We make wafer process chambers and sell them through dealers, who also repair them.
We need a compact vertical servo lift, one axis, that stands under the chamber and raises the bracket of the wafer lift pins.

1. Lift 5 kg (50 N), centred on the bracket's screws, at 100 mm/s, and stop at any height.
2. Move the bracket's upper face from 59 to 79 mm above the mounting face.
3. Return to a height within 0.05 mm.
4. Stay put when power fails. Know its height at power-up without a search move.
5. Survive a jam that puts 180 N downward on the bracket's screws.
6. Run a million lift cycles between overhauls.
7. Mount on our flat plate with four M5 tapped holes: a front pair 51 mm apart and a rear pair 38.2 mm apart, 29.3 mm behind it.
8. Take our bracket, which has four M6 tapped holes in its flat upper face. The near pair is 30.6 mm apart, 41.5 mm ahead of the front M5 pair. The far pair is 26 mm apart and 28 mm further out. Both patterns share one centre line.
9. Fit within 150 mm front to back, 70 mm wide and 290 mm high, loose cables aside.
10. Weigh no more than 2.5 kg with cables.
11. Run from our 24 V servo amplifier, which suits a 22 W motor (2 A continuous, 6 A peak). It also has a switched 24 V output of 0.5 A and 5 V for feedback. It takes a 15-way D plug with jackscrews for signals and a keyed 6-way latching plug for power.
12. Work in clean-room air at room temperature. Our chamber's guards keep hands away.
13. Let dealers change the motor on the bench with ordinary hand tools, without disturbing the parts that guide and carry the load.
14. We expect to buy 300 a year.

# The design

**What the lift must push**

The payload is 50 N and the moving parts add about 6 N. I allow 35 N for drag in guide, nut and bearings, an estimate still to be tested. The drive therefore needs 91 N at 100 mm/s.

The worst static case is the jam, 180 N on the bracket's screws. Those screws stand well ahead of the mounting holes, so the overhang loads the guide more than the weight does.

**Turning 22 W into lift**

A 25 mm square servo of the 22 W class gives 0.064 N m at 3,000 rpm and three times that at peak. At rated torque, thrust is 2π × efficiency × torque / lead.

| Option | At the brief's limits | Result |
|---|---|---|
| Air cylinder | Rests only at its ends | Fails "any height" |
| Sliding screw, lead 2 mm, efficiency about 0.3 | 60 N | Short of 91 N |
| Ball screw, lead 5 mm, efficiency 0.9 | 72 N | Short of 91 N |
| Ball screw, lead 1 mm | 6,000 rpm for 100 mm/s | Twice rated speed |
| Ball screw, lead 2 mm | 181 N at 3,000 rpm | Chosen |

Lifting the payload takes 91 × 0.002 / (2π × 0.9) = 0.032 N m, half the rated torque. The coupling is rated 1 N m against a peak of 0.19.

A ball screw runs back under load, so the motor has a spring-applied brake of 0.064 N m, released by the switched 24 V output. Ignoring friction it holds 2π × 0.064 / 0.002 = 201 N, 3.6 times the 56 N that hangs on it.

**Where the motor goes**

| Option | At the brief's limits | Result |
|---|---|---|
| Motor beside the 60 mm carriage, with belt | 85 mm wide | Over 70 mm |
| Motor behind the frame, with belt | About 160 mm deep | Over 150 mm |
| Motor in line above the screw | 261.5 mm high | Chosen |

In line, there is no belt to tension, only a slit clamping coupling.

**An open frame tied at the front**

Base, back plate and top plate form a C, with both sides open. The screw hangs from the top plate and is free at its lower end, 3.5 mm above the base. One wide miniature rail on the back plate guides the carriage; two narrow rails would have to be set parallel.

The bracket's centre is 69.5 mm ahead of the screw. The nut carries the vertical force and the guide carries the couple: 180 × 0.0695 = 12.5 N m, against a rating of 45.7.

The same load acts 104.5 mm ahead of the back plate's centre. A 6.35 mm rod closes the frame at the front, 62.5 mm ahead of that centre. With the base joint taken as a hinge, the rod carries 180 × 104.5 / 62.5 = 301 N in compression. Without its help, the back plate sees 18.8 N m, or 29 MPa across the rail holes.

The rod stands in the shelf's path, so the shelf's upright has a slot, 8 mm wide and open to the back. The shelf passes the rod with 0.5 mm to spare in front and 0.8 mm at each side, and comes off forwards.

**Holding the screw true**

Two sealed 8 × 22 × 7 angular contact bearings sit in the top plate. A lip and a steel retainer clamp their outer rings; the screw's shoulder and a collar under a lock nut clamp the inner ones.

The carriage has a shoulder that lies on the guide block's reference edge, which squares the nut's seat to the rail. The nut has 0.25 mm of room round it in the carriage, so it settles on the screw before its screws are tightened. A driver reaches them through four holes in the top plate.

**Ends of travel**

The shelf's upright meets the top plate above and a stop block below, 23 mm apart. Software limits 0.5 mm inside each leave 22 mm. The bracket's face then runs from 58 to 80 mm.

**Pieces and processes**

At 300 a year no tooling is justified, so every made piece is cut from stock. The three frame plates hold about 150 cm³. In steel they would add nearly 0.8 kg and take the lift to about 2.8 kg.

| Piece | Material | Process and what it asks |
|---|---|---|
| Base, back and top plates | Aluminium 6061-T6 | Milled, anodised; locating faces cut in one set-up where reach allows |
| Carriage, shelf, stop block | Aluminium 6061-T6 | Milled, tumbled, anodised; screws enter from few sides |
| Coupling housing | Aluminium 6061-T6 | Turned, then milled; pilot and bore in one chucking |
| Motor adapter | Aluminium 6061-T6 | Milled; spigot and bore in one set-up |
| Front rod | Stainless 303 | Ground bar, faced and tapped |
| Bearing retainer | Steel C45 | Milled, nickel plated |
| Bearing collar | Stainless 420 | Turned, hardened, ground parallel |

Bought: motor with brake and encoder, ball screw and nut, bearings, lock nut, coupling, rail with block, dowels, screws, washers, cable ties, battery case and plugs. Ball screw and rail are ordered with low-dust grease, because the screw runs uncovered in clean-room air.

**Cables and the height memory**

All cables leave the fixed motor, so none flexes with the carriage. The encoder is absolute over one turn; a 3.6 V cell in a case on its cable keeps the turn count. After a cell or motor change the lift seeks its lower stop at 10 mm/s.

**Assembly and motor change**

1. Join base and back plate; fit rail, carriage, then screw with nut.
2. Fit rod, stop block and shelf.
3. Add the top plate with its bearings, then retainer, collar and lock nut. The retainer's screws go in after the lock nut, whose spanner needs their room.
4. Tighten the ball nut through the top plate, then fit coupling and housing.
5. Fit the motor on its adapter and tighten the upper coupling screw through the housing's back.

To change the motor, a dealer supports the shelf, because the brake leaves with the motor. He takes out the adapter's four screws and turns the motor by hand, and the coupling with it, until the upper coupling screw faces the hole in the back. Once that screw is loose, the motor lifts off. Screw and guide stay in place, and the turn moves the shelf by less than 2 mm.

**Check against the brief**

| Need | Verdict |
|---|---|
| 1. 50 N at 100 mm/s, any height | Met by calculation: half of rated torque; drag to be tested |
| 2. 59 to 79 mm | Met: 58 to 80 mm |
| 3. Within 0.05 mm | To be tested |
| 4. Hold; know height | Met: 201 N against 56 N; absolute encoder, while its cell lasts (its life must be worked out from the encoder's standby current) |
| 5. 180 N jam | Met: guide 12.5 of 45.7 N m, back plate 29 and shelf arm 9 of about 240 MPa yield |
| 6. A million cycles | To be tested: the stroke is shorter than the 28 mm nut, which renews grease poorly |
| 7, 8. Hole patterns | Met: M5 pairs 51 and 38.2 mm wide, 29.3 mm apart; M6 pairs 30.6 and 26 mm wide, 28 mm apart, the near one 41.5 mm ahead; one centre line |
| 9. Space | Met: 134.5 × 63.5 × 261.5 mm, within 150 × 70 × 290 |
| 10. 2.5 kg | Met: about 2.0 kg, estimated |
| 11. Supply and plugs | Met: motor 2 A, 6 A peak; brake 0.1 of 0.5 A; 5 V encoder; 15-way D plug with jackscrews, keyed 6-way latching plug |
| 12. Clean-room air | To be tested: the screw is uncovered, and only a particle count can show whether its low-dust grease is clean enough for the buyer's class, still to be asked |
| 13. Motor change | To be tested: hand tools do on the bench, but when a motor dies with the lift down, there must be room under the chamber to reach the adapter's screws and turn the motor with its cables |
| 14. 300 a year | Met: no tooling needed |

Weak spots that stay open:

- At the motor's peak torque a jam would reach 540 N and 37.5 N m on the guide, close to its rating. The amplifier's torque limit is therefore set to 0.16 N m, which keeps a jam to 450 N and 31 N m. A lower limit wouldn't stop the lift in the 0.5 mm ahead of a stop: braking takes 0.4 mm at peak torque and 0.4 × 0.19 / 0.16 = 0.48 mm at this limit. So thin a margin needs a sum from the real inertia; if it fails, the software limits can move in to 1.5 mm from each stop.
- Both stops are solid, and there is no limit switch. The blow at 100 mm/s after a lost count is still to be calculated; if screw or guide can't take it, the stops need buffers.
- Motor and screw may be out of line by nearly 0.1 mm at the tolerance limits, which is all the coupling allows. Bearing play and shaft runout must be counted in before release; if they take it over, closer pilots or another coupling must follow.
- The M5 mounting screws lie under the carriage and the guide block. Raised, these leave about 37 mm for a bent key; lowered, only 14 mm. Run the lift up before switching off. If the motor has died with the lift down, the dealer unplugs it, takes out the adapter's screws, turns the motor by hand until the shelf is up, and puts the screws back before he lets go, because until then the brake doesn't hold the load. Release waits until someone has tried this with the lift in place under a chamber.

design.py (build123d, millimetres) builds the pieces and their assembly, and ends with product, the parts list, where each made piece names the folder of its shop programs. Its other words: bodies: what moves as one, the first standing still; joins: how the copies of a body hold; joints: a tree, each at 0 in the pose drawn; stops: copies that meet at the end of a range; couples: gears, screws, belts and cables; cables: drawn only; order: each copy with the way it comes from, and how far; show: about six seconds of the product at work; stands: false if it is held, hung or bolted down; mounted: what a wall, door or bench holds; part_of: the larger machine; in_place: wound, tied or threaded where it sits; carries: the load of its use; yearly: how many are made in a year; spec: the ratings, loads, sizes and flows of such a product; aside: pushed off its place meanwhile; drives: what moves each axis; tools: tool points with their payload; unit: two parts of one bought reducer or screw; tolerances: datums, sizes and fits that matter, by piece. Part 1 of 2:

FILE: design.py
"""Single-axis vertical servo lift: a braked servo turns a hanging ball screw, whose nut lifts a shelf along one wide profile rail."""

import math

from build123d import *


LOW = (Align.CENTER, Align.CENTER, Align.MIN)
HIGH = (Align.CENTER, Align.CENTER, Align.MAX)

# Metric screws: coarse pitch, clearance hole, counterbore and its depth, ISO 4762 head and key
PITCH = {1.6: 0.35, 2.5: 0.45, 3: 0.5, 4: 0.7}
CLEAR = {3: 3.4, 4: 4.5, 5: 5.5, 6: 6.6}
SINK = {3: (6, 3.3), 4: (8, 4.5), 5: (9.5, 5.2), 6: (11.5, 6.2)}
HEAD = {2: (3.8, 1.5), 2.5: (4.5, 2), 3: (5.5, 2.5), 4: (7, 3)}
DRILL_POINT = 140
RUN_OUT = 3  # pitches of drilled hole under a blind thread
MOUTH = 0.3  # countersink of tapped and reamed holes
EDGE = 0.3  # broken edges
LEAD_IN = 0.5  # chamfer of pilots and seats

# Frame; the ball screw stands at x = y = 0
FRAME_FRONT, FRAME_BACK, FRAME_W, FRAME_R = -33.5, 40.5, 63.5, 3
BASE_T, TOP_T = 9.5, 16
BACK_T, BACK_W, BACK_H = 11, 50.8, 96
BACK_X = FRAME_BACK - BACK_T
TOP_Z = BASE_T + BACK_H
JOINT_X = BACK_X + BACK_T / 2
FRAME_SCREW_Y = (-13, 0, 13)
FRAME_M, FRAME_GRIP, FRAME_THREAD = 4, 5, 8.5
DOWEL_D, DOWEL_L, DOWEL_Y, DOWEL_OUT = 3, 8, 21, 3.2  # ISO 8734
DOWEL_PRESS, DOWEL_SLIP, DOWEL_DEEP, DOWEL_DRILL = 2.98, 3.02, 3.6, 2.8
DOWEL_DRILL_DEEP, DOWEL_SLOT = DOWEL_DEEP + 0.55, 3.8  # one dowel of each pair stands in a slot
COVER_X, COVER_EDGE, COVER_THREAD = (-27.5, 34.5), 4.7, 5  # M3 holes for optional side covers
BACK_COVER_X, BACK_COVER_END = 6.4, 6.5
MOUNT_HOLES = [(x, s * y) for x, y in ((-14, 25.5), (15.3, 19.1)) for s in (-1, 1)]  # M5 into the host machine

# Wide miniature guide, size 15
RAIL_W, RAIL_H, RAIL_L, RAIL_RECESS = 42, 9.5, 94, 1.5
RAIL_PLAY = 0.1  # all on the near side: the rail's reference edge lies against the far flank of its recess
RAIL_ROWS, RAIL_PITCH = 23, 40  # M4
RAIL_X = BACK_X + RAIL_RECESS
RAIL_Z = BASE_T + BACK_H / 2
RAIL_HOLES = [(y * RAIL_ROWS / 2, z * RAIL_PITCH / 2) for z in (-1, 1) for y in (-1, 1)]
TRACK_D, TRACK_H = 3.2, 6.6  # ball track and its height over the rail's seat
BLOCK_W, BLOCK_L, BLOCK_STEEL_L, BLOCK_H, BLOCK_GAP, BLOCK_FLANGE = 60, 55.3, 40, 16, 4, 5
BLOCK_Z = 72.5
BLOCK_HOLES = [(y * 22.5, z * 10) for y in (-1, 1) for z in (-1, 1)]  # M4
BLOCK_THREAD = 4.5
BLOCK_CAP_INSET = 0.2  # the moulded caps stand back from the ground top and reference edge
WIPER_T, WIPER_RIM, WIPER_SCREW_Y, BLOCK_PORT_X = 0.8, 0.8, 15, 3 - BLOCK_H  # end seals, their screws and the grease port
WIPER_SCREW_D, WIPER_SCREW_L = 1.6, 5
BLOCK_ENDS = [Location((0, 0, s * BLOCK_L / 2), (90 - 90 * s, 0, 0)) for s in (-1, 1)]

# Carriage, measured from its underside
CARRIAGE_FRONT, CARRIAGE_BACK, CARRIAGE_W, CARRIAGE_H, CARRIAGE_Z = -22, RAIL_X - BLOCK_H, 60, 50, 48.5
CHANNEL_W, CHANNEL_DEEP = 25.4, 13
CHANNEL_FLOOR = CARRIAGE_H - CHANNEL_DEEP
FLAG_Z, FLAG_W, FLAG_DEEP = 19, 6.4, 1.5  # seat of an optional sensor flag
FLAG_X = (CARRIAGE_FRONT + CARRIAGE_BACK) / 2
GROOVE_Z, GROOVE_W, GROOVE_DEEP = 25.5, 6, 3.2
CARRIAGE_HOLES = [(y, BLOCK_Z - CARRIAGE_Z + z) for y, z in BLOCK_HOLES]
CARRIAGE_HOLE_D, CARRIAGE_SINK_D, CARRIAGE_SCREW_L = 4.3, 7.5, 35
BLOCK_ENTRY, CARRIAGE_GRIP_BAND = 3.9, 0.05  # with the screw's own 0.5 it enters 3.35 to 4.45, short of the thread's end
CARRIAGE_SINK = CARRIAGE_BACK - CARRIAGE_FRONT - CARRIAGE_SCREW_L + BLOCK_ENTRY
SHOULDER_T, SHOULDER_H, SHOULDER_ROOT = 1.5, 2.5, 5  # on the far side; it bears on the guide block's reference edge
SHELF_SCREW_Y, SHELF_SCREW_END, SHELF_THREAD = 14.5, 4.5, 8
SHELF_SCREWS = [(s * SHELF_SCREW_Y, z) for z in (SHELF_SCREW_END, CARRIAGE_H - SHELF_SCREW_END) for s in (-1, 1)]
NUT_BORE, NUT_THREAD = 20.5, 9.5  # the nut centres itself on the hanging screw before it is tightened
DRIVER_HOLE = 4.2  # over each of the nut's screws, through top plate and retainer, for a straight 2.5 mm driver

# Shelf, measured from the foot of its upright's back face
UPRIGHT_T, UPRIGHT_H, SHELF_W, SHELF_Z = 10.5, 61.5, 50.8, 42
ARM_L, ARM_T, ARM_TOP, ARM_R, ARM_FILLET = 61.5, 9.5, 46, 2.5, 1.5
ARM_TIP = -UPRIGHT_T - ARM_L
TONGUE_W, TONGUE_OUT, TONGUE_Z = GROOVE_W - 0.06, 3, CARRIAGE_Z + GROOVE_Z - SHELF_Z
LOAD_HOLES = [(ARM_TIP + x, s * y) for x, y in ((10.5, 13), (38.5, 15.3)) for s in (-1, 1)]  # M6 into the load
UPRIGHT_HOLES = [(y, z + CARRIAGE_Z - SHELF_Z) for y, z in SHELF_SCREWS]
SIGHT_D, SIGHT_Z = 3.4, 14  # sight hole into the rod's slot
ROD_SLOT_W, ROD_SLOT_DEEP = 8, 9.2  # open to the back, so that the shelf comes off past the rod

# Front rod, which ties the open side of the frame and passes the shelf with clearance, and lower stop
ROD_X, ROD_D = -27.5, 6.35
ROD_HOLE, ROD_SEAT, ROD_GRIP, ROD_THREAD = 6.5, 2.5, 3.7, 9.5
ROD_L = BACK_H + 2 * ROD_SEAT
STOP_W, STOP_L, STOP_H, STOP_TOP_L, STOP_FOOT = 9, 61, 11.5, 26, 5.5
STOP_SCREW_Y, STOP_SLOT_Y, STOP_SLOT_L, STOP_HOLE = 20, 21.5, 11, 6.6

# Screw support in the top plate, measured from its underside
BEARING_D, BEARING_OD, BEARING_W = 8, 22, 7  # a pair of sealed 708
SEAL_BORE, SEAL_OD, SEAL_T, SEAL_INSET = 12.5, 18.4, 0.6, 0.4  # the seals run just clear of the inner ring and add no drag
SEAL_Z = (SEAL_INSET + SEAL_T / 2, BEARING_W - SEAL_INSET - SEAL_T / 2)
RELIEF_D, RELIEF_DEEP = 18, 0.5  # lip and retainer bear on the outer rings only
LIP_T, LIP_D = 2, 12.2  # the lip closes round the screw's plain neck as a gap seal
SEAT_DEEP = 1.5  # recess that centres the housing
SEAT_Z = TOP_T - SEAT_DEEP
RETAINER_L, RETAINER_W, RETAINER_T, RETAINER_R = 28, 25, 5.5, 4
RETAINER_BORE, RETAINER_WELL = 12.5, 2.2  # a gap seal round the collar, under a well for the lock nut
RETAINER_GAP = 0.7  # the retainer still bears on the rings when the matched pair is 0.5 under width
RETAINER_PILOT, RETAINER_STEP = BEARING_OD + 0.1, LIP_T + 2 * BEARING_W - SEAT_Z - RETAINER_GAP
RETAINER_HOLES = [(x * 11, y * 8.5) for x in (-1, 1) for y in (-1, 1)]
SUPPORT_THREAD = 8.5
COLLAR_D, COLLAR_BORE, COLLAR_L = 12, 8.02, 3
LOCK_NUT_AF, LOCK_NUT_D, LOCK_NUT_H = 14, 17, 6.5  # the square nut of a size 8 screw support
LOCK_SHOE_T, LOCK_SET_L = 1.3, 3  # its M3 set screw presses a brass shoe on the thread
BEARING_Z = TOP_Z + LIP_T
COLLAR_Z = BEARING_Z + 2 * BEARING_W
LOCK_NUT_Z = COLLAR_Z + COLLAR_L
RETAINER_Z = TOP_Z + SEAT_Z + RETAINER_GAP

# Coupling housing and motor adapter
PILOT_PLAY, PILOT_BAND = 0.01, 0.025  # the pilots are 0 to 0.025 under their H7 seats' sizes: motor and screw are in line within 0.1 at the limits
HOUSING_SEAT, HOUSING_H, HOUSING_BORE = 40, 41, 25
HOUSING_D = HOUSING_SEAT - PILOT_PLAY
FLANGE_W, FLANGE_T, FLANGE_CORNER = 42.5, 13.5, 1.3
POCKET_L, POCKET_W, POCKET_R, POCKET_DEEP = RETAINER_L + 1, RETAINER_W + 1, RETAINER_R + 0.5, 10  # clears the retainer
HOUSING_CIRCLE, HOUSING_SINK = 17, 7
HOUSING_HOLES = [(x * HOUSING_CIRCLE, y * HOUSING_CIRCLE) for x, y in ((1, 0), (0, 1), (-1, 0), (0, -1))]
ACCESS_D, ACCESS_Y = 5, 6.5  # two holes in front at the lower clamp screw, one for a coupling of either hand
HOUSING_Z = TOP_Z + SEAT_Z
ADAPTER_L, ADAPTER_W, ADAPTER_T, ADAPTER_CORNER = 31, 40, 7.5, 0.6
ADAPTER_HOLES = [(x * 12.4, y * 17) for x in (-1, 1) for y in (-1, 1)]
ADAPTER_THREAD = 6
SPIGOT_D, SPIGOT_H = HOUSING_BORE - PILOT_PLAY, 2
ADAPTER_Z = HOUSING_Z + HOUSING_H

# Ball screw 12 x 2, measured from its bearing shoulder
SCREW_D, SCREW_PCD, LEAD, SCREW_L, SCREW_PLAIN, BALL_D = 11.6, 12, 2, 94.5, 4, 1.6
JOURNAL_L, LOCK_THREAD_L, STUB_D, STUB_L = 16, 8, 6, 10
STUB_KEY, STUB_KEY_DEEP = 3, 3.5  # a key holds the screw while the lock nut is tightened
NUT_D, NUT_L, NUT_FLANGE_D, NUT_FLATS, NUT_FLANGE_T = 20, 28, 37, 24, 8
NUT_PCD, NUT_HOLE_ANGLE = 29, 30
NUT_HOLES = [(x * NUT_PCD / 2 * math.sin(math.radians(NUT_HOLE_ANGLE)), y * NUT_PCD / 2 * math.cos(math.radians(NUT_HOLE_ANGLE))) for x in (-1, 1) for y in (-1, 1)]
DEFLECTORS = [Location((0, 0, -5 - 5 * k), (0, 0, 120 * k)) for k in range(3)]
NUT_Z = CARRIAGE_Z + CHANNEL_FLOOR

# Slit coupling; it stands on the shoulder of the screw's stub, and both shafts fill their hubs
COUPLING_D, COUPLING_L, COUPLING_HUB, CLAMP_END, CLAMP_SEAT = 19, 28, 6.5, 3.25, 3
COUPLING_Z = BEARING_Z + JOURNAL_L + LOCK_THREAD_L
CLAMP_Z, CLAMP_SIDE = (CLAMP_END, COUPLING_L - CLAMP_END), (-1, 1)  # the lower screw's head looks to the front, the upper one's to the back
ACCESS_Z, BACK_ACCESS_Z = (COUPLING_Z + z - HOUSING_Z for z in CLAMP_Z)

# Servo motor, measured from its flange
MOTOR_W, MOTOR_R, MOTOR_Z = 25, 2, ADAPTER_Z + ADAPTER_T
PILOT_D, PILOT_H, SHAFT_D, SHAFT_OUT, MOTOR_PCD, MOTOR_THREAD = 20, 2.5, 5, 16, 28, 5  # the standard 25 mm servo flange
MOTOR_HOLES = [(s * MOTOR_PCD / 2 * math.cos(math.radians(45)), s * MOTOR_PCD / 2 * math.sin(math.radians(45))) for s in (-1, 1)]
FLANGE_SEAM, FRAME_AT, REAR_AT, BRAKE_AT, ENCODER_AT, CAP_AT, MOTOR_L = 5, 8, 34, 38.5, 56.5, 66, 93
STATOR_OD, STATOR_BORE, STATOR_AT, STATOR_L, STATOR_SLOTS = 23, 13, 11, 20, 9
STATOR_MOUTH = 1  # each slot opens to the bore: it parts the tooth tips and lets the winding needle in
ROTOR_CORE, ROTOR_D, ROTOR_POLES, ROTOR_SKEW = 9.4, 12.4, 8, 5
MOTOR_BEARING = (SHAFT_D, 13, 4)  # 695
MOTOR_BEARING_AT = (FRAME_AT - MOTOR_BEARING[2], REAR_AT)
DISC_AT, DISC_T, ARMATURE_T, BRAKE_GAP, BRAKE_BORE = BRAKE_AT + 0.05, 1.5, 2, 0.15, 21
ARMATURE_AT = DISC_AT + DISC_T + 0.05
MAGNET_AT = ARMATURE_AT + ARMATURE_T + BRAKE_GAP
BRAKE_COIL, BRAKE_SPRING, BRAKE_POCKET = (12, 19), (6.5, 8), 10  # inner and outer diameters
CAP_WALL, CODE_DISC_AT, BOARD_AT, BOARD_W, BOARD_T = 1.2, 68, (71, 80), 21, 1
CAP_STEP_X, CAP_STEP, CAP_PAD_X, CAP_PAD = 2.5, 0.9, 7.5, 0.4
BEAD_H, BEAD_OUT = 0.6, 0.3  # sealant at both edges of the encoder base
TIE_SCREWS, TIE_SCREW_D, TIE_SCREW_L, NOTCH_W, NOTCH_H = [(-x, y) for x, y in MOTOR_HOLES], 2, 12, 4.8, 2.5  # in the flange's other two corners
GROMMET_AT, GROMMET_W, GROMMET_H, GROMMET_T, GROMMET_NOSE = 88, 12, 9, 1.6, 3.4
LEAD_COVER_AT, LEAD_COVER_H, LEAD_COVER_W, LEAD_COVER_T = 29.7, 9.4, 10, 3.9
LEAD_X, LEAD_Y = -MOTOR_W / 2 - 2, (-3, -1, 1, 3)
BRAKE_LEAD_AT, BRAKE_LEAD_Y = 45, (4.5, 6.5)
BRAKE_BOSS_W, BRAKE_BOSS_H, BRAKE_BOSS_T = 6, 4, 0.8

# Harness
ENCODER_CABLE_D, SHRINK_D, LEAD_D, SLEEVE_D, CELL_LEAD_D = 4.4, 6.6, 1.4, 7, 1
CASE_W, CASE_DEEP, CASE_L, CASE_SEAM, CASE_WALL, CASE_R, LID_R = 27.5, 26, 60, 17, 1.6, 2, 6
CASE_TERMINAL_Z, CASE_HOLE = 21, 7
WELL_Z, WELL_W, WELL_H, WELL_DEEP = 23.5, 15.5, 7.5, 6  # the well of the cable clamp
CASE_WINDOWS = [(3, 8.3, 3.8, 6.6), (3, -0.7, 3.8, 6.6), (-5.5, -22.8, 7.6, 4.4)]  # x, z, width, height
CELL_D, CELL_L, CELL_AT = 14.5, 25, (4.9, CASE_WALL + 7.25, -11)  # size 1/2 AA
HOOD_SECTIONS = [(29.5, 27.6, 15, 1.5), (32, 27, 15, 3), (36, 22, 14.8, 5), (40, 17.8, 14.4, 6), (45, 15.5, 14, 6.5)]  # height, width, depth, corner
HOOD_DEEP, HOOD_L = HOOD_SECTIONS[0][2], HOOD_SECTIONS[-1][0]
HOOD_WALL, HOOD_EAR_W, HOOD_EAR_DEEP, HOOD_EAR_H, HOOD_SCREW_X, HOOD_SCREW_Z, HOOD_SEAT = 1.2, 40, 11, 7, 9.6, 27, 2.2
HOOD_EAR_BEVEL, HOOD_EAR_NOTCH = 1.8, (2.6, 0.8)  # the ears' sloping shoulders, and the width and height of the notch in each foot
JACK_PITCH, JACK_D, JACK_L, INSERT_H = 33.3, 4.2, 44.5, 8  # D-subminiature shell A, 15 ways
POWER_W, POWER_DEEP, POWER_L, POWER_PITCH, POWER_MOUTH = 13.5, 10, 22, 3.7, 8
TIE_W, TIE_T, TIE_HEAD, TIE_HEAD_OUT = 4.8, 1.3, (7.5, 7.5, 5), 3.5
SMALL_SPAN, LARGE_SPAN = ENCODER_CABLE_D + 0.6, SLEEVE_D + 0.4
CASE_AT = Location((-64, -6, 211.3), (-13, 3.5, -30))
SIGNAL_AT = Location((-55, -22, 131.2), (14, 4.3, 19))
POWER_AT = Location((-28.8, -9, 159.3), (-58, -24, 69))
SMALL_TIES = [Location((-30.8, -8, 241), (-34, -3, -1)), Location((-42.5, -31.4, 186.2), (1, 22, 13))]
LARGE_TIES = [Location((-28.6, 14.2, 220.5), (-88, -10, 0)), Location((-35.4, 24.3, 177.6), (115, 7, 38))]

# Lift: a servo of the 22 W class, 0.064 N m rated (20 W at the shaft at 3000 rpm) and three times that at peak, which the amplifier limits to 0.16 N m, on a screw of 90% efficiency.
# RATED_N and PEAK_N are the drive's limits at the nut; the moving link's 6 N and about 35 N of drag come out of them.
# The load that it lifts is PAYLOAD_N: the motor then gives half its rated torque, and the brake holds 3.6 times what drives back.
STOP_UP = TOP_Z - SHELF_Z - UPRIGHT_H
STOP_DOWN = BASE_T + STOP_H - SHELF_Z
RATED_N, PEAK_N, SPEED, PAYLOAD_N = 180, 450, 100, 50
SOFT_LIMIT = 0.5  # the amplifier brakes this far ahead of each stop and needs 0.48 at its torque limit; after a battery change it seeks the lower stop at 10 mm/s and rated torque


def tap_drill(d):
    return round(d - PITCH[d], 2)


def drill_depth(d, thread):
    """Full-diameter depth of the drilled hole for a blind thread."""
    return thread + RUN_OUT * PITCH[d]


def point_length(d):
    return d / 2 / math.tan(math.radians(DRILL_POINT / 2))


def turned(*profile):
    """A round body through (radius, z) corners."""
    with BuildPart() as body:
        with BuildSketch(Plane.XZ):
            with BuildLine():
                Polyline(*profile, close=True)
            make_face()
        revolve(axis=Axis.Z)
    return body.part


def ring(bore, outer, z, height):
    return turned((bore / 2, z), (outer / 2, z), (outer / 2, z + height), (bore / 2, z + height))


def tapped_hole(d, thread):
    """A blind thread from z = 0 down: countersunk mouth, thread, drilled run-out and point."""
    r, core, deep = d / 2, tap_drill(d) / 2, drill_depth(d, thread)
    return turned((0, 0), (r + MOUTH, 0), (r, -MOUTH), (r, -thread), (core, -thread), (core, -deep), (0, -deep - point_length(2 * core)))


def lead_in_hole(d, depth, lead=MOUTH):
    """A flat-bottomed or through hole from z = 0 down, with a chamfered mouth."""
    return turned((0, 0), (d / 2 + lead, 0), (d / 2, -lead), (d / 2, -depth), (0, -depth))


def facing(direction, *points):
    """Places on a face that looks along direction."""
    return [Plane(origin=point, z_dir=direction).location for point in points]


def frame_outline():
    with BuildSketch() as outline:
        with Locations(((FRAME_FRONT + FRAME_BACK) / 2, 0)):
            Rectangle(FRAME_BACK - FRAME_FRONT, FRAME_W)
        fillet(outline.vertices().group_by(Axis.X)[0], FRAME_R)
    return outline.sketch


def rim_edges(body, axis):
    """The outer edges of the two end faces along an axis."""
    faces = body.faces().sort_by(axis)
    return faces[0].outer_wire().edges() + faces[-1].outer_wire().edges()


# ---------------------------------------------------------------- made pieces

def make_base_plate():
    with BuildPart() as plate:
        extrude(frame_outline(), BASE_T)
        chamfer(rim_edges(plate, Axis.Z), EDGE)
        with Locations(*[(x, y, BASE_T) for x, y in MOUNT_HOLES]):
            add(lead_in_hole(*SINK[5]), mode=Mode.SUBTRACT)
            Hole(CLEAR[5] / 2)
        with Locations(*facing((0, 0, -1), *[(JOINT_X, y, 0) for y in FRAME_SCREW_Y])):
            CounterBoreHole(CLEAR[FRAME_M] / 2, SINK[FRAME_M][0] / 2, BASE_T - FRAME_GRIP)
        with Locations(*[(JOINT_X, s * DOWEL_Y, BASE_T) for s in (-1, 1)]):
            add(lead_in_hole(DOWEL_PRESS, BASE_T), mode=Mode.SUBTRACT)
        with Locations((ROD_X, 0, BASE_T)):
            add(lead_in_hole(ROD_HOLE, ROD_SEAT), mode=Mode.SUBTRACT)
        with Locations(*facing((0, 0, -1), (ROD_X, 0, 0))):
            CounterBoreHole(CLEAR[3] / 2, ROD_HOLE / 2, BASE_T - ROD_SEAT - ROD_GRIP)
        with Locations(*[(ROD_X, s * STOP_SCREW_Y, BASE_T) for s in (-1, 1)]):  # M3 through
            add(lead_in_hole(3, BASE_T), mode=Mode.SUBTRACT)
        for s in (-1, 1):
            with Locations(*facing((0, s, 0), *[(x, s * FRAME_W / 2, COVER_EDGE) for x in COVER_X])):
                add(tapped_hole(3, COVER_THREAD), mode=Mode.SUBTRACT)
    return plate.part


def make_back_plate():
    with BuildPart() as plate:
        Box(BACK_T, BACK_W, BACK_H, align=(Align.MIN, Align.CENTER, Align.MIN))
        chamfer(rim_edges(plate, Axis.X), EDGE)
        with Locations((0, RAIL_W / 2, 0)):
            Box(RAIL_RECESS, RAIL_W + RAIL_PLAY, BACK_H, align=(Align.MIN, Align.MAX, Align.MIN), mode=Mode.SUBTRACT)
        with Locations(*facing((-1, 0, 0), *[(RAIL_RECESS, y, BACK_H / 2 + z) for y, z in RAIL_HOLES])):  # M4 through
            add(lead_in_hole(4, BACK_T), mode=Mode.SUBTRACT)
        for s, z in ((-1, 0), (1, BACK_H)):
            with Locations(*facing((0, 0, s), *[(BACK_T / 2, y, z) for y in FRAME_SCREW_Y])):
                add(tapped_hole(FRAME_M, FRAME_THREAD), mode=Mode.SUBTRACT)
            with Locations(*facing((0, 0, s), (BACK_T / 2, -s * DOWEL_Y, z))):
                add(lead_in_hole(DOWEL_SLIP, DOWEL_DEEP), mode=Mode.SUBTRACT)
                Hole(DOWEL_DRILL / 2, DOWEL_DRILL_DEEP)
            with BuildSketch(Plane.XY.offset(z)):
                with Locations((BACK_T / 2, s * DOWEL_Y)):
                    SlotOverall(DOWEL_SLOT, DOWEL_SLIP, rotation=90)
            extrude(amount=-s * DOWEL_DEEP, mode=Mode.SUBTRACT)
            with Locations(*facing((0, s, 0), *[(BACK_COVER_X, s * BACK_W / 2, h) for h in (BACK_COVER_END, BACK_H - BACK_COVER_END)])):
                add(tapped_hole(3, COVER_THREAD), mode=Mode.SUBTRACT)
    return plate.part


def make_top_plate():
    with BuildPart() as plate:
        extrude(frame_outline(), TOP_T)
        chamfer(rim_edges(plate, Axis.Z), EDGE)
        with Locations((0, 0, TOP_T)):
            add(lead_in_hole(HOUSING_SEAT, SEAT_DEEP), mode=Mode.SUBTRACT)
            Hole(LIP_D / 2)
        with Locations((0, 0, SEAT_Z)):
            add(lead_in_hole(BEARING_OD, SEAT_Z - LIP_T, LEAD_IN), mode=Mode.SUBTRACT)
        with Locations((0, 0, LIP_T)):
            Hole(RELIEF_D / 2, RELIEF_DEEP)
        with Locations(*NUT_HOLES):
            Hole(DRIVER_HOLE / 2)
        with Locations(*[(x, y, SEAT_Z) for x, y in RETAINER_HOLES + HOUSING_HOLES]):
            add(tapped_hole(3, SUPPORT_THREAD), mode=Mode.SUBTRACT)
        with Locations(*[(JOINT_X, y, TOP_T) for y in FRAME_SCREW_Y]):
            CounterBoreHole(CLEAR[FRAME_M] / 2, SINK[FRAME_M][0] / 2, TOP_T - FRAME_GRIP)
        with Locations(*facing((0, 0, -1), *[(JOINT_X, s * DOWEL_Y, 0) for s in (-1, 1)])):
            add(lead_in_hole(DOWEL_PRESS, TOP_T), mode=Mode.SUBTRACT)
        with Locations(*facing((0, 0, -1), (ROD_X, 0, 0))):
            add(lead_in_hole(ROD_HOLE, ROD_SEAT), mode=Mode.SUBTRACT)
        with Locations((ROD_X, 0, TOP_T)):
            add(lead_in_hole(ROD_HOLE, TOP_T - ROD_SEAT - ROD_GRIP), mode=Mode.SUBTRACT)
            Hole(CLEAR[3] / 2)
        for s in (-1, 1):
            with Locations(*facing((0, s, 0), *[(x, s * FRAME_W / 2, TOP_T - COVER_EDGE) for x in COVER_X])):
                add(tapped_hole(3, COVER_THREAD), mode=Mode.SUBTRACT)
    return plate.part


def make_coupling_housing():
    with BuildPart() as housing:
        Cylinder(HOUSING_D / 2, HOUSING_H - FLANGE_T, align=LOW)
        chamfer(housing.edges().sort_by(Axis.Z)[0], EDGE)
        with BuildSketch(Plane.XY.offset(HOUSING_H)) as flange:
            Rectangle(FLANGE_W, FLANGE_W)
            chamfer(flange.vertices(), FLANGE_CORNER)
        extrude(amount=-FLANGE_T)
        chamfer(housing.faces().sort_by(Axis.Z)[-1].edges(), EDGE)
        with Locations((0, 0, HOUSING_H)):
            add(lead_in_hole(HOUSING_BORE, HOUSING_H, LEAD_IN), mode=Mode.SUBTRACT)
        with BuildSketch():
            RectangleRounded(POCKET_L, POCKET_W, POCKET_R)
        extrude(amount=POCKET_DEEP, mode=Mode.SUBTRACT)
        with Locations(*[(x, y, HOUSING_H) for x, y in HOUSING_HOLES]):
            CounterBoreHole(CLEAR[3] / 2, SINK[3][0] / 2, HOUSING_SINK)
        with Locations(*[(x, y, HOUSING_H) for x, y in ADAPTER_HOLES]):
            add(tapped_hole(3, ADAPTER_THREAD), mode=Mode.SUBTRACT)
        with BuildSketch(Plane.YZ):
            with Locations((-ACCESS_Y, ACCESS_Z), (ACCESS_Y, ACCESS_Z)):
                Circle(ACCESS_D / 2)
        extrude(amount=-HOUSING_D / 2, mode=Mode.SUBTRACT)
        with Locations(*facing((1, 0, 0), (FLANGE_W / 2, ACCESS_Y, BACK_ACCESS_Z))):
            Hole(ACCESS_D / 2, FLANGE_W / 2)
    return housing.part


def make_motor_adapter():
    with BuildPart() as adapter:
        with BuildSketch() as outline:
            Rectangle(ADAPTER_L, ADAPTER_W)
            chamfer(outline.vertices(), ADAPTER_CORNER)
        extrude(amount=ADAPTER_T)
        chamfer(rim_edges(adapter, Axis.Z), EDGE)
        Cylinder(SPIGOT_D / 2, SPIGOT_H, align=HIGH)
        chamfer(adapter.edges().sort_by(Axis.Z)[0], EDGE)
        with Locations((0, 0, ADAPTER_T)):
            add(lead_in_hole(PILOT_D, ADAPTER_T + SPIGOT_H, LEAD_IN), mode=Mode.SUBTRACT)
        with Locations(*ADAPTER_HOLES):
            Hole(CLEAR[3] / 2)
        with Locations(*facing((0, 0, -1), *[(x, y, -SPIGOT_H) for x, y in MOTOR_HOLES])):
            CounterBoreHole(CLEAR[3] / 2, SINK[3][0] / 2, SPIGOT_H + SINK[3][1])
    return adapter.part


def make_carriage():
    with BuildPart() as carriage:
        with BuildSketch(Plane.YZ.offset(CARRIAGE_FRONT)):
            Rectangle(CARRIAGE_W, CARRIAGE_H, align=(Align.CENTER, Align.MIN))
        extrude(amount=CARRIAGE_BACK - CARRIAGE_FRONT)
        chamfer(carriage.faces().sort_by(Axis.X)[0].edges(), EDGE)
        chamfer(carriage.faces().sort_by(Axis.X)[-1].edges().sort_by(Axis.Y)[0], EDGE)
        with BuildSketch() as shoulder:
            with Locations((CARRIAGE_BACK - SHOULDER_ROOT, CARRIAGE_W / 2)):
                Rectangle(SHOULDER_ROOT + SHOULDER_H, SHOULDER_T, align=Align.MIN)
            chamfer(shoulder.vertices().group_by(Axis.X)[-1].sort_by(Axis.Y)[0], EDGE)
        extrude(amount=CARRIAGE_H)
        with Locations((0, 0, CARRIAGE_H)):
            Box(CHANNEL_W, CARRIAGE_W + 2 * SHOULDER_T, CHANNEL_DEEP, align=HIGH, mode=Mode.SUBTRACT)
        with Locations((CARRIAGE_FRONT, 0, GROOVE_Z)):
            Box(2 * GROOVE_DEEP, CARRIAGE_W, GROOVE_W, mode=Mode.SUBTRACT)
        with Locations((0, 0, CHANNEL_FLOOR)):
            add(lead_in_hole(NUT_BORE, CHANNEL_FLOOR, LEAD_IN), mode=Mode.SUBTRACT)
        with Locations(*[(x, y, CHANNEL_FLOOR) for x, y in NUT_HOLES]):
            add(tapped_hole(4, NUT_THREAD), mode=Mode.SUBTRACT)
        with Locations(*facing((-1, 0, 0), *[(CARRIAGE_FRONT, y, z) for y, z in CARRIAGE_HOLES])):
            CounterBoreHole(CARRIAGE_HOLE_D / 2, CARRIAGE_SINK_D / 2, CARRIAGE_SINK)
        with Locations(*facing((-1, 0, 0), *[(CARRIAGE_FRONT, y, z) for y, z in SHELF_SCREWS[:2]])):
            add(tapped_hole(4, SHELF_THREAD), mode=Mode.SUBTRACT)
        with Locations(*facing((-1, 0, 0), *[(CARRIAGE_FRONT, y, z) for y, z in SHELF_SCREWS[2:]])):  # M4 through the channel's front wall
            add(lead_in_hole(4, -CARRIAGE_FRONT), mode=Mode.SUBTRACT)
        for s in (-1, 1):
            with Locations((FLAG_X, s * CARRIAGE_W / 2, FLAG_Z)):
                Box(CARRIAGE_BACK - CARRIAGE_FRONT + 2 * SHOULDER_H, 2 * FLAG_DEEP, FLAG_W, mode=Mode.SUBTRACT)
            with Locations(*facing((0, s, 0), (FLAG_X, s * (CARRIAGE_W / 2 - FLAG_DEEP), FLAG_Z))):
                add(tapped_hole(3, COVER_THREAD), mode=Mode.SUBTRACT)
    return carriage.part


def make_shelf():
    with BuildPart() as shelf:
        with BuildSketch(Plane.XZ) as tee:
            Rectangle(UPRIGHT_T, UPRIGHT_H, align=(Align.MAX, Align.MIN))
            with Locations((-UPRIGHT_T, ARM_TOP)):
                Rectangle(ARM_L, ARM_T, align=(Align.MAX, Align.MAX))
            fillet(tee.vertices().group_by(Axis.X)[1].sort_by(Axis.Y)[1:3], ARM_FILLET)
            with Locations((0, TONGUE_Z)):
                Rectangle(TONGUE_OUT, TONGUE_W, align=(Align.MIN, Align.CENTER))
            chamfer(tee.vertices().group_by(Axis.X)[-1], EDGE)
        extrude(amount=SHELF_W / 2, both=True)
        fillet(shelf.edges().filter_by(Axis.Z).group_by(Axis.X)[0], ARM_R)
        with Locations(*[(x, y, ARM_TOP) for x, y in LOAD_HOLES]):
            add(lead_in_hole(*SINK[6]), mode=Mode.SUBTRACT)
            Hole(CLEAR[6] / 2)
        with Locations(*facing((-1, 0, 0), *[(-UPRIGHT_T, y, z) for y, z in UPRIGHT_HOLES])):
            CounterBoreHole(CLEAR[4] / 2, SINK[4][0] / 2, SINK[4][1], UPRIGHT_T)
        with BuildSketch():
            RectangleRounded(2 * ROD_SLOT_DEEP, ROD_SLOT_W, ARM_FILLET)
        extrude(amount=UPRIGHT_H, mode=Mode.SUBTRACT)
        with Locations(*facing((1, 0, 0), (0, 0, SIGHT_Z))):
            Hole(SIGHT_D / 2)
    return shelf.part


def make_stop_block():
    with BuildPart() as stop:
        Box(STOP_W, STOP_L, STOP_FOOT, align=LOW)
        Box(STOP_W, STOP_TOP_L, STOP_H, align=LOW)
        chamfer(rim_edges(stop, Axis.Z), EDGE)
        with BuildSketch():
            with Locations((0, -STOP_SLOT_Y), (0, STOP_SLOT_Y)):
                SlotOverall(STOP_SLOT_L, CLEAR[3], rotation=90)
        extrude(amount=STOP_FOOT, mode=Mode.SUBTRACT)
        with Locations((0, 0, STOP_H)):
            add(lead_in_hole(STOP_HOLE, STOP_H), mode=Mode.SUBTRACT)
    return stop.part


def make_front_rod():
    with BuildPart() as rod:
        Cylinder(ROD_D / 2, ROD_L, align=LOW)
        chamfer(rod.edges().filter_by(GeomType.CIRCLE), EDGE)
        with Locations(*facing((0, 0, -1), (0, 0, 0)), (0, 0, ROD_L)):
            add(tapped_hole(3, ROD_THREAD), mode=Mode.SUBTRACT)
    return rod.part


def make_bearing_retainer():
    with BuildPart() as retainer:
        with BuildSketch():
            RectangleRounded(RETAINER_L, RETAINER_W, RETAINER_R)
        extrude(amount=RETAINER_T)
        chamfer(rim_edges(retainer, Axis.Z), EDGE)
        Hole(RETAINER_BORE / 2)
        with Locations(*facing((0, 0, -1), (0, 0, 0))):
            add(lead_in_hole(RETAINER_PILOT, RETAINER_STEP), mode=Mode.SUBTRACT)
            Hole(RELIEF_D / 2, RETAINER_STEP + RELIEF_DEEP)
        with Locations((0, 0, RETAINER_T)):
            Hole(RELIEF_D / 2, RETAINER_WELL)
        with Locations(*RETAINER_HOLES):
            Hole(CLEAR[3] / 2)
        with Locations(*NUT_HOLES):
            Hole(DRIVER_HOLE / 2)
    return retainer.part


def make_bearing_collar():
    with BuildPart() as collar:
        Cylinder(COLLAR_D / 2, COLLAR_L, align=LOW)
        Hole(COLLAR_BORE / 2)
        chamfer(collar.edges().filter_by(GeomType.CIRCLE), EDGE)
    return collar.part


# ---------------------------------------------------------------- ball screw, bearings, coupling and guide

def ball_track(start, turns):
    """The right-handed ball groove, turn by turn upward from start."""
    with BuildPart() as turn:
        with BuildLine() as path:
            Helix(LEAD, LEAD, SCREW_PCD / 2)
        with BuildSketch(Plane.XZ):
            with Locations((SCREW_PCD / 2, 0)):
                Circle(BALL_D / 2)
        sweep(path=path.line, is_frenet=True)
    return [Pos(0, 0, start + k * LEAD) * turn.part.solid() for k in range(turns)]


def make_ball_screw():
    thread_end = JOURNAL_L + LOCK_THREAD_L
    turns = int((SCREW_L - SCREW_PLAIN + LEAD) // LEAD)
    grooves = ball_track(-SCREW_PLAIN - turns * LEAD, turns)
    with BuildPart() as screw:
        Cylinder(SCREW_D / 2, SCREW_L, align=HIGH, rotation=(0, 0, 90))
        chamfer(screw.edges().sort_by(Axis.Z)[0], LEAD_IN)
        add(grooves, mode=Mode.SUBTRACT)
        add(turned((0, 0), (BEARING_D / 2, 0), (BEARING_D / 2, thread_end - LEAD_IN), (BEARING_D / 2 - LEAD_IN, thread_end), (STUB_D / 2, thread_end),
                   (STUB_D / 2, thread_end + STUB_L - LEAD_IN), (STUB_D / 2 - LEAD_IN, thread_end + STUB_L), (0, thread_end + STUB_L)))
        with BuildSketch(Plane.XY.offset(thread_end + STUB_L)):
            RegularPolygon(STUB_KEY / 2, 6, major_radius=False)
        extrude(amount=-STUB_KEY_DEEP, mode=Mode.SUBTRACT)
    return screw.part


def make_ball_nut_deflector():
    with BuildPart() as deflector:
        with BuildSketch(Plane.YZ):
            SlotOverall(7, 3.6, rotation=30)
        extrude(amount=NUT_D / 2)
        add(ring(SCREW_PCD + BALL_D + 0.4, NUT_D, -NUT_L / 2, NUT_L), mode=Mode.INTERSECT)
    return deflector.part


def make_ball_nut():
    """Its balls are left out"""
    grooves = ball_track(-18, 8)
    with BuildPart() as nut:
        Cylinder(NUT_FLANGE_D / 2, NUT_FLANGE_T, align=LOW)
        chamfer(nut.edges().filter_by(GeomType.CIRCLE), EDGE)
        Box(NUT_FLATS, NUT_FLANGE_D, NUT_FLANGE_T, align=LOW, mode=Mode.INTERSECT)
        Cylinder(NUT_D / 2, NUT_L - NUT_FLANGE_T, align=HIGH)
        chamfer(nut.edges().sort_by(Axis.Z)[0], LEAD_IN)
        with Locations(*NUT_HOLES):
            Hole(CLEAR[4] / 2)
        Cylinder(SCREW_D / 2 + 0.1, 2 * NUT_L, rotation=(0, 0, 90), mode=Mode.SUBTRACT)
        with Locations(*DEFLECTORS):
            add(make_ball_nut_deflector(), mode=Mode.SUBTRACT)
        add(grooves, mode=Mode.SUBTRACT)
    return nut.part


def bearing_ring(bore, outer, width, inner):
    """One ring of a ball bearing; the balls are drawn with the outer one and the cage is left out"""
    pitch, ball = (bore + outer) / 4, 0.28 * (outer - bore)
    with BuildPart() as race:
        if inner:
            add(ring(bore, 2 * pitch - 0.7 * ball, 0, width))
            chamfer([race.edges().filter_by(GeomType.CIRCLE).group_by(Axis.Z)[k].sort_by(SortBy.RADIUS)[0] for k in (0, -1)], 0.2)
        else:
            add(ring(2 * pitch + 0.7 * ball, outer, 0, width))
            chamfer([race.edges().filter_by(GeomType.CIRCLE).group_by(Axis.Z)[k].sort_by(SortBy.RADIUS)[-1] for k in (0, -1)], 0.2)
        with Locations((0, 0, width / 2)):
            if inner:
                Torus(pitch, ball / 2 + 0.03, mode=Mode.SUBTRACT)
            else:
                with PolarLocations(pitch, 8, 22.5):
                    Sphere(ball / 2)
    return race.part


def make_support_bearing_inner_ring():
    return bearing_ring(BEARING_D, BEARING_OD, BEARING_W, True)


def make_support_bearing_seal():
    return ring(SEAL_BORE, SEAL_OD, -SEAL_T / 2, SEAL_T)


def make_support_bearing_outer_ring():
    with BuildPart() as race:
        add(bearing_ring(BEARING_D, BEARING_OD, BEARING_W, False))
        with Locations(*[(0, 0, z) for z in SEAL_Z]):
            add(make_support_bearing_seal(), mode=Mode.SUBTRACT)
    return race.part


def hexagon(flats, height, bore=0):
    """A nut or bolt head with its corners turned off."""
    with BuildPart() as body:
        with BuildSketch():
            RegularPolygon(flats / 2, 6, major_radius=False)
        extrude(amount=height)
        add(turned((bore / 2, 0), (0.48 * flats, 0), (0.6 * flats, 0.07 * flats), (0.6 * flats, height - 0.07 * flats), (0.48 * flats, height), (bore / 2, height)), mode=Mode.INTERSECT)
    return body.part


def make_lock_nut():
    with BuildPart() as nut:
        Cylinder(LOCK_NUT_D / 2, LOCK_NUT_H, align=LOW)
        chamfer(nut.edges().filter_by(GeomType.CIRCLE), LEAD_IN)
        Box(LOCK_NUT_AF, LOCK_NUT_AF, LOCK_NUT_H, rotation=(0, 0, 45), align=LOW, mode=Mode.INTERSECT)
        Hole(BEARING_D / 2)
        with Locations(*facing((-1, 0, 0), (-LOCK_NUT_D / 2, 0, LOCK_NUT_H / 2))):
            Hole(1.5, LOCK_NUT_D / 2)
    return nut.part


def make_lock_nut_shoe():
    return ring(0, 2.4, -LOCK_SHOE_T, LOCK_SHOE_T)


def make_lock_nut_set_screw():
    with BuildPart() as screw:
        add(turned((0, 0), (1, 0), (1.5, 0.5), (1.5, LOCK_SET_L), (0, LOCK_SET_L)))
        with BuildSketch(Plane.XY.offset(LOCK_SET_L)):
            RegularPolygon(0.75, 6, major_radius=False)
        extrude(amount=-LOCK_SET_L / 2, mode=Mode.SUBTRACT)
    return screw.part


def make_coupling():
    slit = 0.6
    with BuildPart() as coupling:
        Cylinder(COUPLING_D / 2, COUPLING_L, align=LOW)
        chamfer(coupling.edges().filter_by(GeomType.CIRCLE), LEAD_IN)
        add(ring(0, STUB_D + 1, COUPLING_HUB, COUPLING_L - 2 * COUPLING_HUB), mode=Mode.SUBTRACT)
        for z, end, bore, way in zip(CLAMP_Z, (0, COUPLING_L), (STUB_D, SHAFT_D), CLAMP_SIDE):
            with Locations(*facing((0, 0, way), (0, 0, end))):
                add(lead_in_hole(bore, COUPLING_HUB), mode=Mode.SUBTRACT)
            with Locations((0, way * COUPLING_D / 2, z)):  # the clamp's slit, and the cut that frees it
                Box(1, COUPLING_D, 2 * CLAMP_END + slit, mode=Mode.SUBTRACT)
            with Locations((0, way * COUPLING_D / 2, z - way * (CLAMP_END + slit / 2))):
                Box(COUPLING_D, COUPLING_D, slit, mode=Mode.SUBTRACT)
            with Locations(*facing((way, 0, 0), (way * CLAMP_SEAT, way * ACCESS_Y, z))):
                Cylinder(2.4, COUPLING_D, align=LOW, mode=Mode.SUBTRACT)
                Cylinder(1.35, CLAMP_SEAT, align=HIGH, mode=Mode.SUBTRACT)
                Cylinder(1.25, COUPLING_D, align=HIGH, mode=Mode.SUBTRACT)
        for k in range(5):  # the flexing middle: pairs of slits, each a quarter turn on
            with Locations((0, 0, COUPLING_L / 2 + 2 * (k - 2))):
                with PolarLocations(COUPLING_D / 2 + 1, 2, 90 * k):
                    Box(COUPLING_D, COUPLING_D, slit, mode=Mode.SUBTRACT)
    return coupling.part


def rail_section(play):
    """The rail's section; it lies toward -x from its seat."""
    with BuildSketch() as section:
        Rectangle(RAIL_H + play, RAIL_W + 2 * play, align=(Align.MAX, Align.CENTER))
        chamfer(section.vertices(), 0.4)
        with Locations((-TRACK_H, -RAIL_W / 2 - 0.5), (-TRACK_H, RAIL_W / 2 + 0.5)):
            Circle(TRACK_D / 2 - play, mode=Mode.SUBTRACT)
    return section.sketch


def make_profile_rail():
    with BuildPart() as rail:
        extrude(rail_section(0), RAIL_L / 2, both=True)
        with Locations(*[(-3, s * RAIL_W / 2, 0) for s in (-1, 1)]):  # grinding relief
            Box(0.8, 0.6, RAIL_L, mode=Mode.SUBTRACT)
        with Locations(*[(-TRACK_H, s * RAIL_W / 2, 0) for s in (-1, 1)]):  # groove for the wire that keeps the balls in the block
            Box(0.8, TRACK_D, RAIL_L, mode=Mode.SUBTRACT)
        with Locations(*facing((-1, 0, 0), *[(-RAIL_H, y, z) for y, z in RAIL_HOLES])):
            CounterBoreHole(CLEAR[4] / 2, SINK[4][0] / 2, SINK[4][1])
    return rail.part


def make_guide_block():
    """It bears on the rail itself; its balls are left out"""
    with BuildPart() as block:
        with Locations((-BLOCK_H, 0, 0)):
            Box(BLOCK_FLANGE, BLOCK_W, BLOCK_STEEL_L, align=(Align.MIN, Align.CENTER, Align.CENTER))
            Box(BLOCK_H - BLOCK_GAP, RAIL_W + 8, BLOCK_STEEL_L, align=(Align.MIN, Align.CENTER, Align.CENTER))
        chamfer(block.edges().filter_by(Axis.Z).group_by(Axis.X)[0], EDGE)
        extrude(rail_section(0.03), BLOCK_L, both=True, mode=Mode.SUBTRACT)
        with Locations(*facing((-1, 0, 0), *[(-BLOCK_H, y, z) for y, z in BLOCK_HOLES])):
            Hole(2, BLOCK_THREAD + 0.3)
    return block.part


def wiper_plate():
    """The room of an end seal and its two screws, from the block's end face down."""
    with BuildPart() as plate:
        with BuildSketch():
            with Locations((-BLOCK_GAP, 0)):
                Rectangle(BLOCK_H - BLOCK_GAP - WIPER_RIM, BLOCK_W - 2 * WIPER_RIM, align=(Align.MAX, Align.CENTER))
        extrude(amount=-WIPER_T)
        with Locations(*[(BLOCK_PORT_X, s * WIPER_SCREW_Y, 0) for s in (-1, 1)]):
            add(wiper_screw_blank())
    return plate.part


def wiper_screw_blank():
    r = WIPER_SCREW_D / 2
    return turned((0, 0), (r + WIPER_T, 0), (r, -WIPER_T), (r, -WIPER_SCREW_L), (0, -WIPER_SCREW_L))


def make_guide_block_seal():
    with BuildPart() as seal:
        add(wiper_plate())
        extrude(rail_section(0.05), BLOCK_L, both=True, mode=Mode.SUBTRACT)
        with Locations(*[(BLOCK_PORT_X, s * WIPER_SCREW_Y, 0) for s in (-1, 1)]):
            add(wiper_screw_blank(), mode=Mode.SUBTRACT)
        with Locations((BLOCK_PORT_X, 0, 0)):
            Hole(1)
    return seal.part


def make_guide_block_seal_screw():
    with BuildPart() as screw:
        add(wiper_screw_blank())
        with PolarLocations(0, 2, 45, 180):
            Box(1.7, 0.4, 1, mode=Mode.SUBTRACT)
    return screw.part


def make_guide_block_caps():
    """The moulded end caps and the two ball returns between them."""
    with BuildPart() as caps:
        with Locations((-BLOCK_GAP, 0, 0)):
            Box(BLOCK_H - BLOCK_GAP - BLOCK_CAP_INSET, BLOCK_W - 2 * BLOCK_CAP_INSET, BLOCK_L, align=(Align.MAX, Align.CENTER, Align.CENTER))
        chamfer(caps.edges().filter_by(Axis.X), EDGE)
        with Locations(*BLOCK_ENDS):
            add(wiper_plate(), mode=Mode.SUBTRACT)
        with Locations((-BLOCK_H, 0, 0)):
            Box(BLOCK_FLANGE, BLOCK_W, BLOCK_STEEL_L, align=(Align.MIN, Align.CENTER, Align.CENTER), mode=Mode.SUBTRACT)
            Box(BLOCK_H, RAIL_W + 8, BLOCK_STEEL_L, align=(Align.MIN, Align.CENTER, Align.CENTER), mode=Mode.SUBTRACT)
        extrude(rail_section(0.2), BLOCK_L, both=True, mode=Mode.SUBTRACT)
        for s in (-1, 1):
            with Locations((-TRACK_H, s * (RAIL_W / 2 + 5), 0)):  # ball return
                Cylinder(TRACK_D / 2, BLOCK_STEEL_L, mode=Mode.SUBTRACT)
            with Locations(*facing((0, s, 0), *[(2.2 - BLOCK_H, s * BLOCK_W / 2, z * (BLOCK_STEEL_L / 2 + 1.4)) for z in (-1, 1)])):
                Hole(0.6, 1)
            with Locations((BLOCK_FLANGE - BLOCK_H, s * BLOCK_W / 2, 0)):  # seam between cap and ball return
                Box(0.3, 4 * BLOCK_CAP_INSET, BLOCK_L, align=(Align.MIN, Align.CENTER, Align.CENTER), mode=Mode.SUBTRACT)
            with Locations(*facing((0, 0, s), (BLOCK_PORT_X, 0, s * BLOCK_L / 2))):  # grease port
                Hole(1, 4)
    return caps.part


# ---------------------------------------------------------------- servo motor

def motor_section(start, end):
    """A length of the square body, its ends broken to show the seams."""
    with BuildPart() as section:
        with BuildSketch(Plane.XY.offset(start)):
            RectangleRounded(MOTOR_W, MOTOR_W, MOTOR_R)
        extrude(amount=end - start)
        chamfer(rim_edges(section, Axis.Z), 0.2)
    return section.part


def sealant_bead(start):
    with BuildPart() as bead:
        with BuildSketch(Plane.XY.offset(start)):
            RectangleRounded(MOTOR_W + 2 * BEAD_OUT, MOTOR_W + 2 * BEAD_OUT, MOTOR_R + BEAD_OUT)
        extrude(amount=BEAD_H)
    return bead.part


def make_motor_front_shield():
    with BuildPart() as shield:
        add([motor_section(0, FLANGE_SEAM), motor_section(FLANGE_SEAM, FRAME_AT)])
        Cylinder(PILOT_D / 2 - 0.01, PILOT_H, align=HIGH)
        chamfer(shield.edges().sort_by(Axis.Z)[0], EDGE)
        with Locations((0, 0, FRAME_AT)):
            CounterBoreHole(SHAFT_D / 2 + 0.3, MOTOR_BEARING[1] / 2, MOTOR_BEARING[2])
            Hole(4.8, MOTOR_BEARING[2] + 0.5)
        with Locations(*MOTOR_HOLES):
            Hole(1.5, MOTOR_THREAD)
        with BuildSketch():
            with Locations(*[(math.copysign(MOTOR_W / 2, x), math.copysign(MOTOR_W / 2, y)) for x, y in TIE_SCREWS]):
                RectangleRounded(2 * NOTCH_W, 2 * NOTCH_W, MOTOR_R)
        extrude(amount=NOTCH_H, mode=Mode.SUBTRACT)
        with Locations(*TIE_SCREWS):
            Hole(TIE_SCREW_D / 2 + 0.1)
    return shield.part


def make_motor_tie_screw():
    return make_cap_screw(TIE_SCREW_D, TIE_SCREW_L)

def make_motor_frame():
    with BuildPart() as frame:
        add(motor_section(FRAME_AT, REAR_AT))
        Hole(STATOR_OD / 2)
        with Locations(*[(x, y, FRAME_AT) for x, y in TIE_SCREWS]):
            Hole(TIE_SCREW_D / 2, TIE_SCREW_L - 4)
        with Locations((-MOTOR_W / 2, 0, REAR_AT - 1.8)):  # way from the lead cover to the windings
            Box(4, LEAD_COVER_W - 2, 2, mode=Mode.SUBTRACT)
    return frame.part


def stator_slots():
    with BuildSketch() as slots:
        Circle(STATOR_OD / 2 - 1.5)
        Circle(STATOR_BORE / 2 + 0.7, mode=Mode.SUBTRACT)
        with PolarLocations(STATOR_OD / 4, STATOR_SLOTS):
            Rectangle(STATOR_OD / 2, 2.2, mode=Mode.SUBTRACT)
    return slots.sketch


def make_motor_stator():
    with BuildPart() as stator:
        add(ring(STATOR_BORE, STATOR_OD, 0, STATOR_L))
        extrude(stator_slots(), STATOR_L, dir=(0, 0, 1), mode=Mode.SUBTRACT)
        with PolarLocations(STATOR_BORE / 2, STATOR_SLOTS, 180 / STATOR_SLOTS):
            Box(2 * STATOR_MOUTH, STATOR_MOUTH, STATOR_L, align=LOW, mode=Mode.SUBTRACT)
    return stator.part


def make_motor_winding():
    with BuildPart() as winding:
        extrude(stator_slots(), STATOR_L, dir=(0, 0, 1))
        add([ring(STATOR_BORE + 1, STATOR_OD - 2, z, 2.3) for z in (-2.3, STATOR_L)])
    return winding.part


def make_motor_rotor():
    with BuildPart() as rotor:
        add(ring(0, SHAFT_D, -SHAFT_OUT, SHAFT_OUT + CODE_DISC_AT + 1))
        chamfer(rotor.edges().sort_by(Axis.Z)[0], EDGE)
        add(ring(0, SHAFT_D + 1.4, FRAME_AT, REAR_AT - FRAME_AT))
        add(ring(0, ROTOR_CORE, STATOR_AT, STATOR_L))
        for row in (0, 1):  # two staggered rows of arc magnets
            with BuildSketch(Plane.XY.offset(STATOR_AT + row * STATOR_L / 2)):
                Circle(ROTOR_D / 2)
                with PolarLocations(ROTOR_D / 2, ROTOR_POLES, 10 + row * ROTOR_SKEW):
                    Rectangle(ROTOR_D - ROTOR_CORE - 0.4, 0.6, mode=Mode.SUBTRACT)
            extrude(amount=STATOR_L / 2)
    return rotor.part


def make_motor_bearing_inner_ring():
    return bearing_ring(*MOTOR_BEARING, True)


def make_motor_bearing_outer_ring():
    return bearing_ring(*MOTOR_BEARING, False)


def make_motor_rear_shield():
    with BuildPart() as shield:
        add(motor_section(REAR_AT, BRAKE_AT))
        with Locations(*facing((0, 0, -1), (0, 0, REAR_AT))):
            CounterBoreHole(5.4, MOTOR_BEARING[1] / 2, MOTOR_BEARING[2])
    return shield.part


def make_motor_brake_body():
    with BuildPart() as brake:
        add([motor_section(BRAKE_AT, ENCODER_AT), sealant_bead(ENCODER_AT - BEAD_H)])
        with BuildSketch(Plane.YZ.offset(-MOTOR_W / 2)):  # potting round the leads
            with Locations((sum(BRAKE_LEAD_Y) / 2, BRAKE_LEAD_AT)):
                SlotOverall(BRAKE_BOSS_W, BRAKE_BOSS_H)
        extrude(amount=-BRAKE_BOSS_T)
        Hole(SHAFT_D / 2 + 0.3)
        add(ring(0, BRAKE_BORE, BRAKE_AT, MAGNET_AT - BRAKE_AT), mode=Mode.SUBTRACT)
        add(ring(*BRAKE_COIL, MAGNET_AT, BRAKE_POCKET), mode=Mode.SUBTRACT)
        add(ring(0, BRAKE_SPRING[1] + 0.4, MAGNET_AT, BRAKE_POCKET), mode=Mode.SUBTRACT)
        with Locations(*facing((-1, 0, 0), *[(-MOTOR_W / 2, y, BRAKE_LEAD_AT) for y in BRAKE_LEAD_Y])):
            Hole(LEAD_D / 2 + 0.25, 7.5)
    return brake.part


def make_motor_brake_coil():
    return ring(*BRAKE_COIL, 0.5, BRAKE_POCKET - 0.5)


def make_motor_brake_spring():
    return ring(*BRAKE_SPRING, 0, BRAKE_GAP + BRAKE_POCKET)


def make_motor_brake_armature():
    return ring(SHAFT_D + 1, BRAKE_BORE, 0, ARMATURE_T)


def make_motor_brake_disc():
    return ring(SHAFT_D, BRAKE_BORE - 2, 0, DISC_T)


def make_motor_encoder_base():
    with BuildPart() as base:
        add([motor_section(ENCODER_AT, CAP_AT - 1.3), motor_section(CAP_AT - 1.3, CAP_AT)])
        with Locations((0, 0, CAP_AT)):
            CounterBoreHole(SHAFT_D / 2 + 0.3, 8, 6)
            with GridLocations(BOARD_W - 4, BOARD_W - 4, 2, 2):  # posts of the board
                Cylinder(1.5, BOARD_AT[0] - CAP_AT, align=LOW)
    return base.part


def make_motor_encoder_disc():
    return turned((SHAFT_D / 2, -4), (4.5, -4), (4.5, 0), (9, 0), (9, 1), (SHAFT_D / 2, 1))


def make_motor_encoder_board():
    """Sensor board and signal board, stacked on two headers, with the cable's socket on top."""
    with BuildPart() as boards:
        for z in BOARD_AT:
            with BuildSketch(Plane.XY.offset(z)):
                RectangleRounded(BOARD_W, BOARD_W, 1.5)
            extrude(amount=BOARD_T)
            with Locations((5, 0, z + BOARD_T)):
                Box(7, 7, 1.2, align=LOW)
        with Locations((6.5, 0, BOARD_AT[0])):  # read head
            Box(4, 5, 1.4, align=HIGH)
        with Locations(*[(0, s * (BOARD_W / 2 - 2), BOARD_AT[0]) for s in (-1, 1)]):
            Box(10, 2, BOARD_AT[1] - BOARD_AT[0], align=LOW)
        with Locations((-3, 0, BOARD_AT[1])):
            Box(5, 10, GROMMET_AT + 2.5 - BOARD_AT[1], align=LOW)
    return boards.part


def make_motor_encoder_cap():
    with BuildPart() as cap:
        with BuildSketch(Plane.XY.offset(CAP_AT)):
            RectangleRounded(MOTOR_W, MOTOR_W, MOTOR_R)
        extrude(amount=MOTOR_L - CAP_AT)
        fillet(cap.faces().sort_by(Axis.Z)[-1].edges(), 1.5)
        with Locations((CAP_STEP_X, 0, MOTOR_L)):
            Box(MOTOR_W, MOTOR_W, CAP_STEP - CAP_PAD, align=(Align.MIN, Align.CENTER, Align.MAX), mode=Mode.SUBTRACT)
            Box(CAP_PAD_X - CAP_STEP_X, MOTOR_W, CAP_STEP, align=(Align.MIN, Align.CENTER, Align.MAX), mode=Mode.SUBTRACT)
        add(sealant_bead(CAP_AT))
        with BuildSketch(Plane.XY.offset(CAP_AT)):
            RectangleRounded(MOTOR_W - 2 * CAP_WALL, MOTOR_W - 2 * CAP_WALL, 1)
        extrude(amount=MOTOR_L - CAP_AT - CAP_STEP - CAP_WALL, mode=Mode.SUBTRACT)
        with Locations(*facing((-1, 0, 0), (-MOTOR_W / 2, 0, GROMMET_AT))):
            Hole(ENCODER_CABLE_D / 2 + 0.5, 2 * CAP_WALL)
    return cap.part


def make_motor_grommet():
    with BuildPart() as grommet:
        with BuildSketch(Plane.YZ):
            RectangleRounded(GROMMET_W, GROMMET_H, 2.5)
        extrude(amount=-GROMMET_T)
        fillet(grommet.faces().sort_by(Axis.X)[0].edges(), 0.8)
        with Locations(*facing((-1, 0, 0), (0, 0, 0))):
            Cylinder(ENCODER_CABLE_D / 2 + 1.1, GROMMET_NOSE, align=LOW)
            Cylinder(ENCODER_CABLE_D / 2 + 0.5, CAP_WALL, align=HIGH)
            Hole(ENCODER_CABLE_D / 2 + 0.2)
    return grommet.part


def make_motor_lead_cover():
    with BuildPart() as cover:
        Box(LEAD_COVER_T, LEAD_COVER_W, LEAD_COVER_H, align=(Align.MAX, Align.CENTER, Align.MIN))
        fillet(cover.faces().sort_by(Axis.X)[0].edges(), 0.6)
        with Locations(*[(LEAD_X + MOTOR_W / 2, y, LEAD_COVER_H) for y in LEAD_Y]):
            Hole(LEAD_D / 2 + 0.25, LEAD_COVER_H - 2.5)
    return cover.part


def make_motor_earth_terminal():
    with BuildPart() as terminal:
        Box(1, 6, 3.2, align=(Align.MAX, Align.CENTER, Align.MAX))
        Box(LEAD_COVER_T - 0.4, 4.5, 2.4, align=(Align.MAX, Align.CENTER, Align.MAX))
        chamfer(terminal.faces().sort_by(Axis.X)[0].edges(), 0.4)
    return terminal.part


# ---------------------------------------------------------------- battery case, plugs and ties

def case_body(inset):
    """The battery case's skin, or the room inside it; its window face lies on y = 0."""
    with BuildPart() as body:
        with BuildSketch() as section:
            with Locations((0, CASE_DEEP / 2)):
                Rectangle(CASE_W - 2 * inset, CASE_DEEP - 2 * inset)
            fillet(section.vertices().group_by(Axis.Y)[-1], LID_R - inset)
            fillet(section.vertices().group_by(Axis.Y)[0], CASE_R + 0.5 - inset)
        extrude(amount=CASE_L / 2 - inset, both=True)
        fillet(rim_edges(body, Axis.Z), CASE_R - inset)
    return body.part
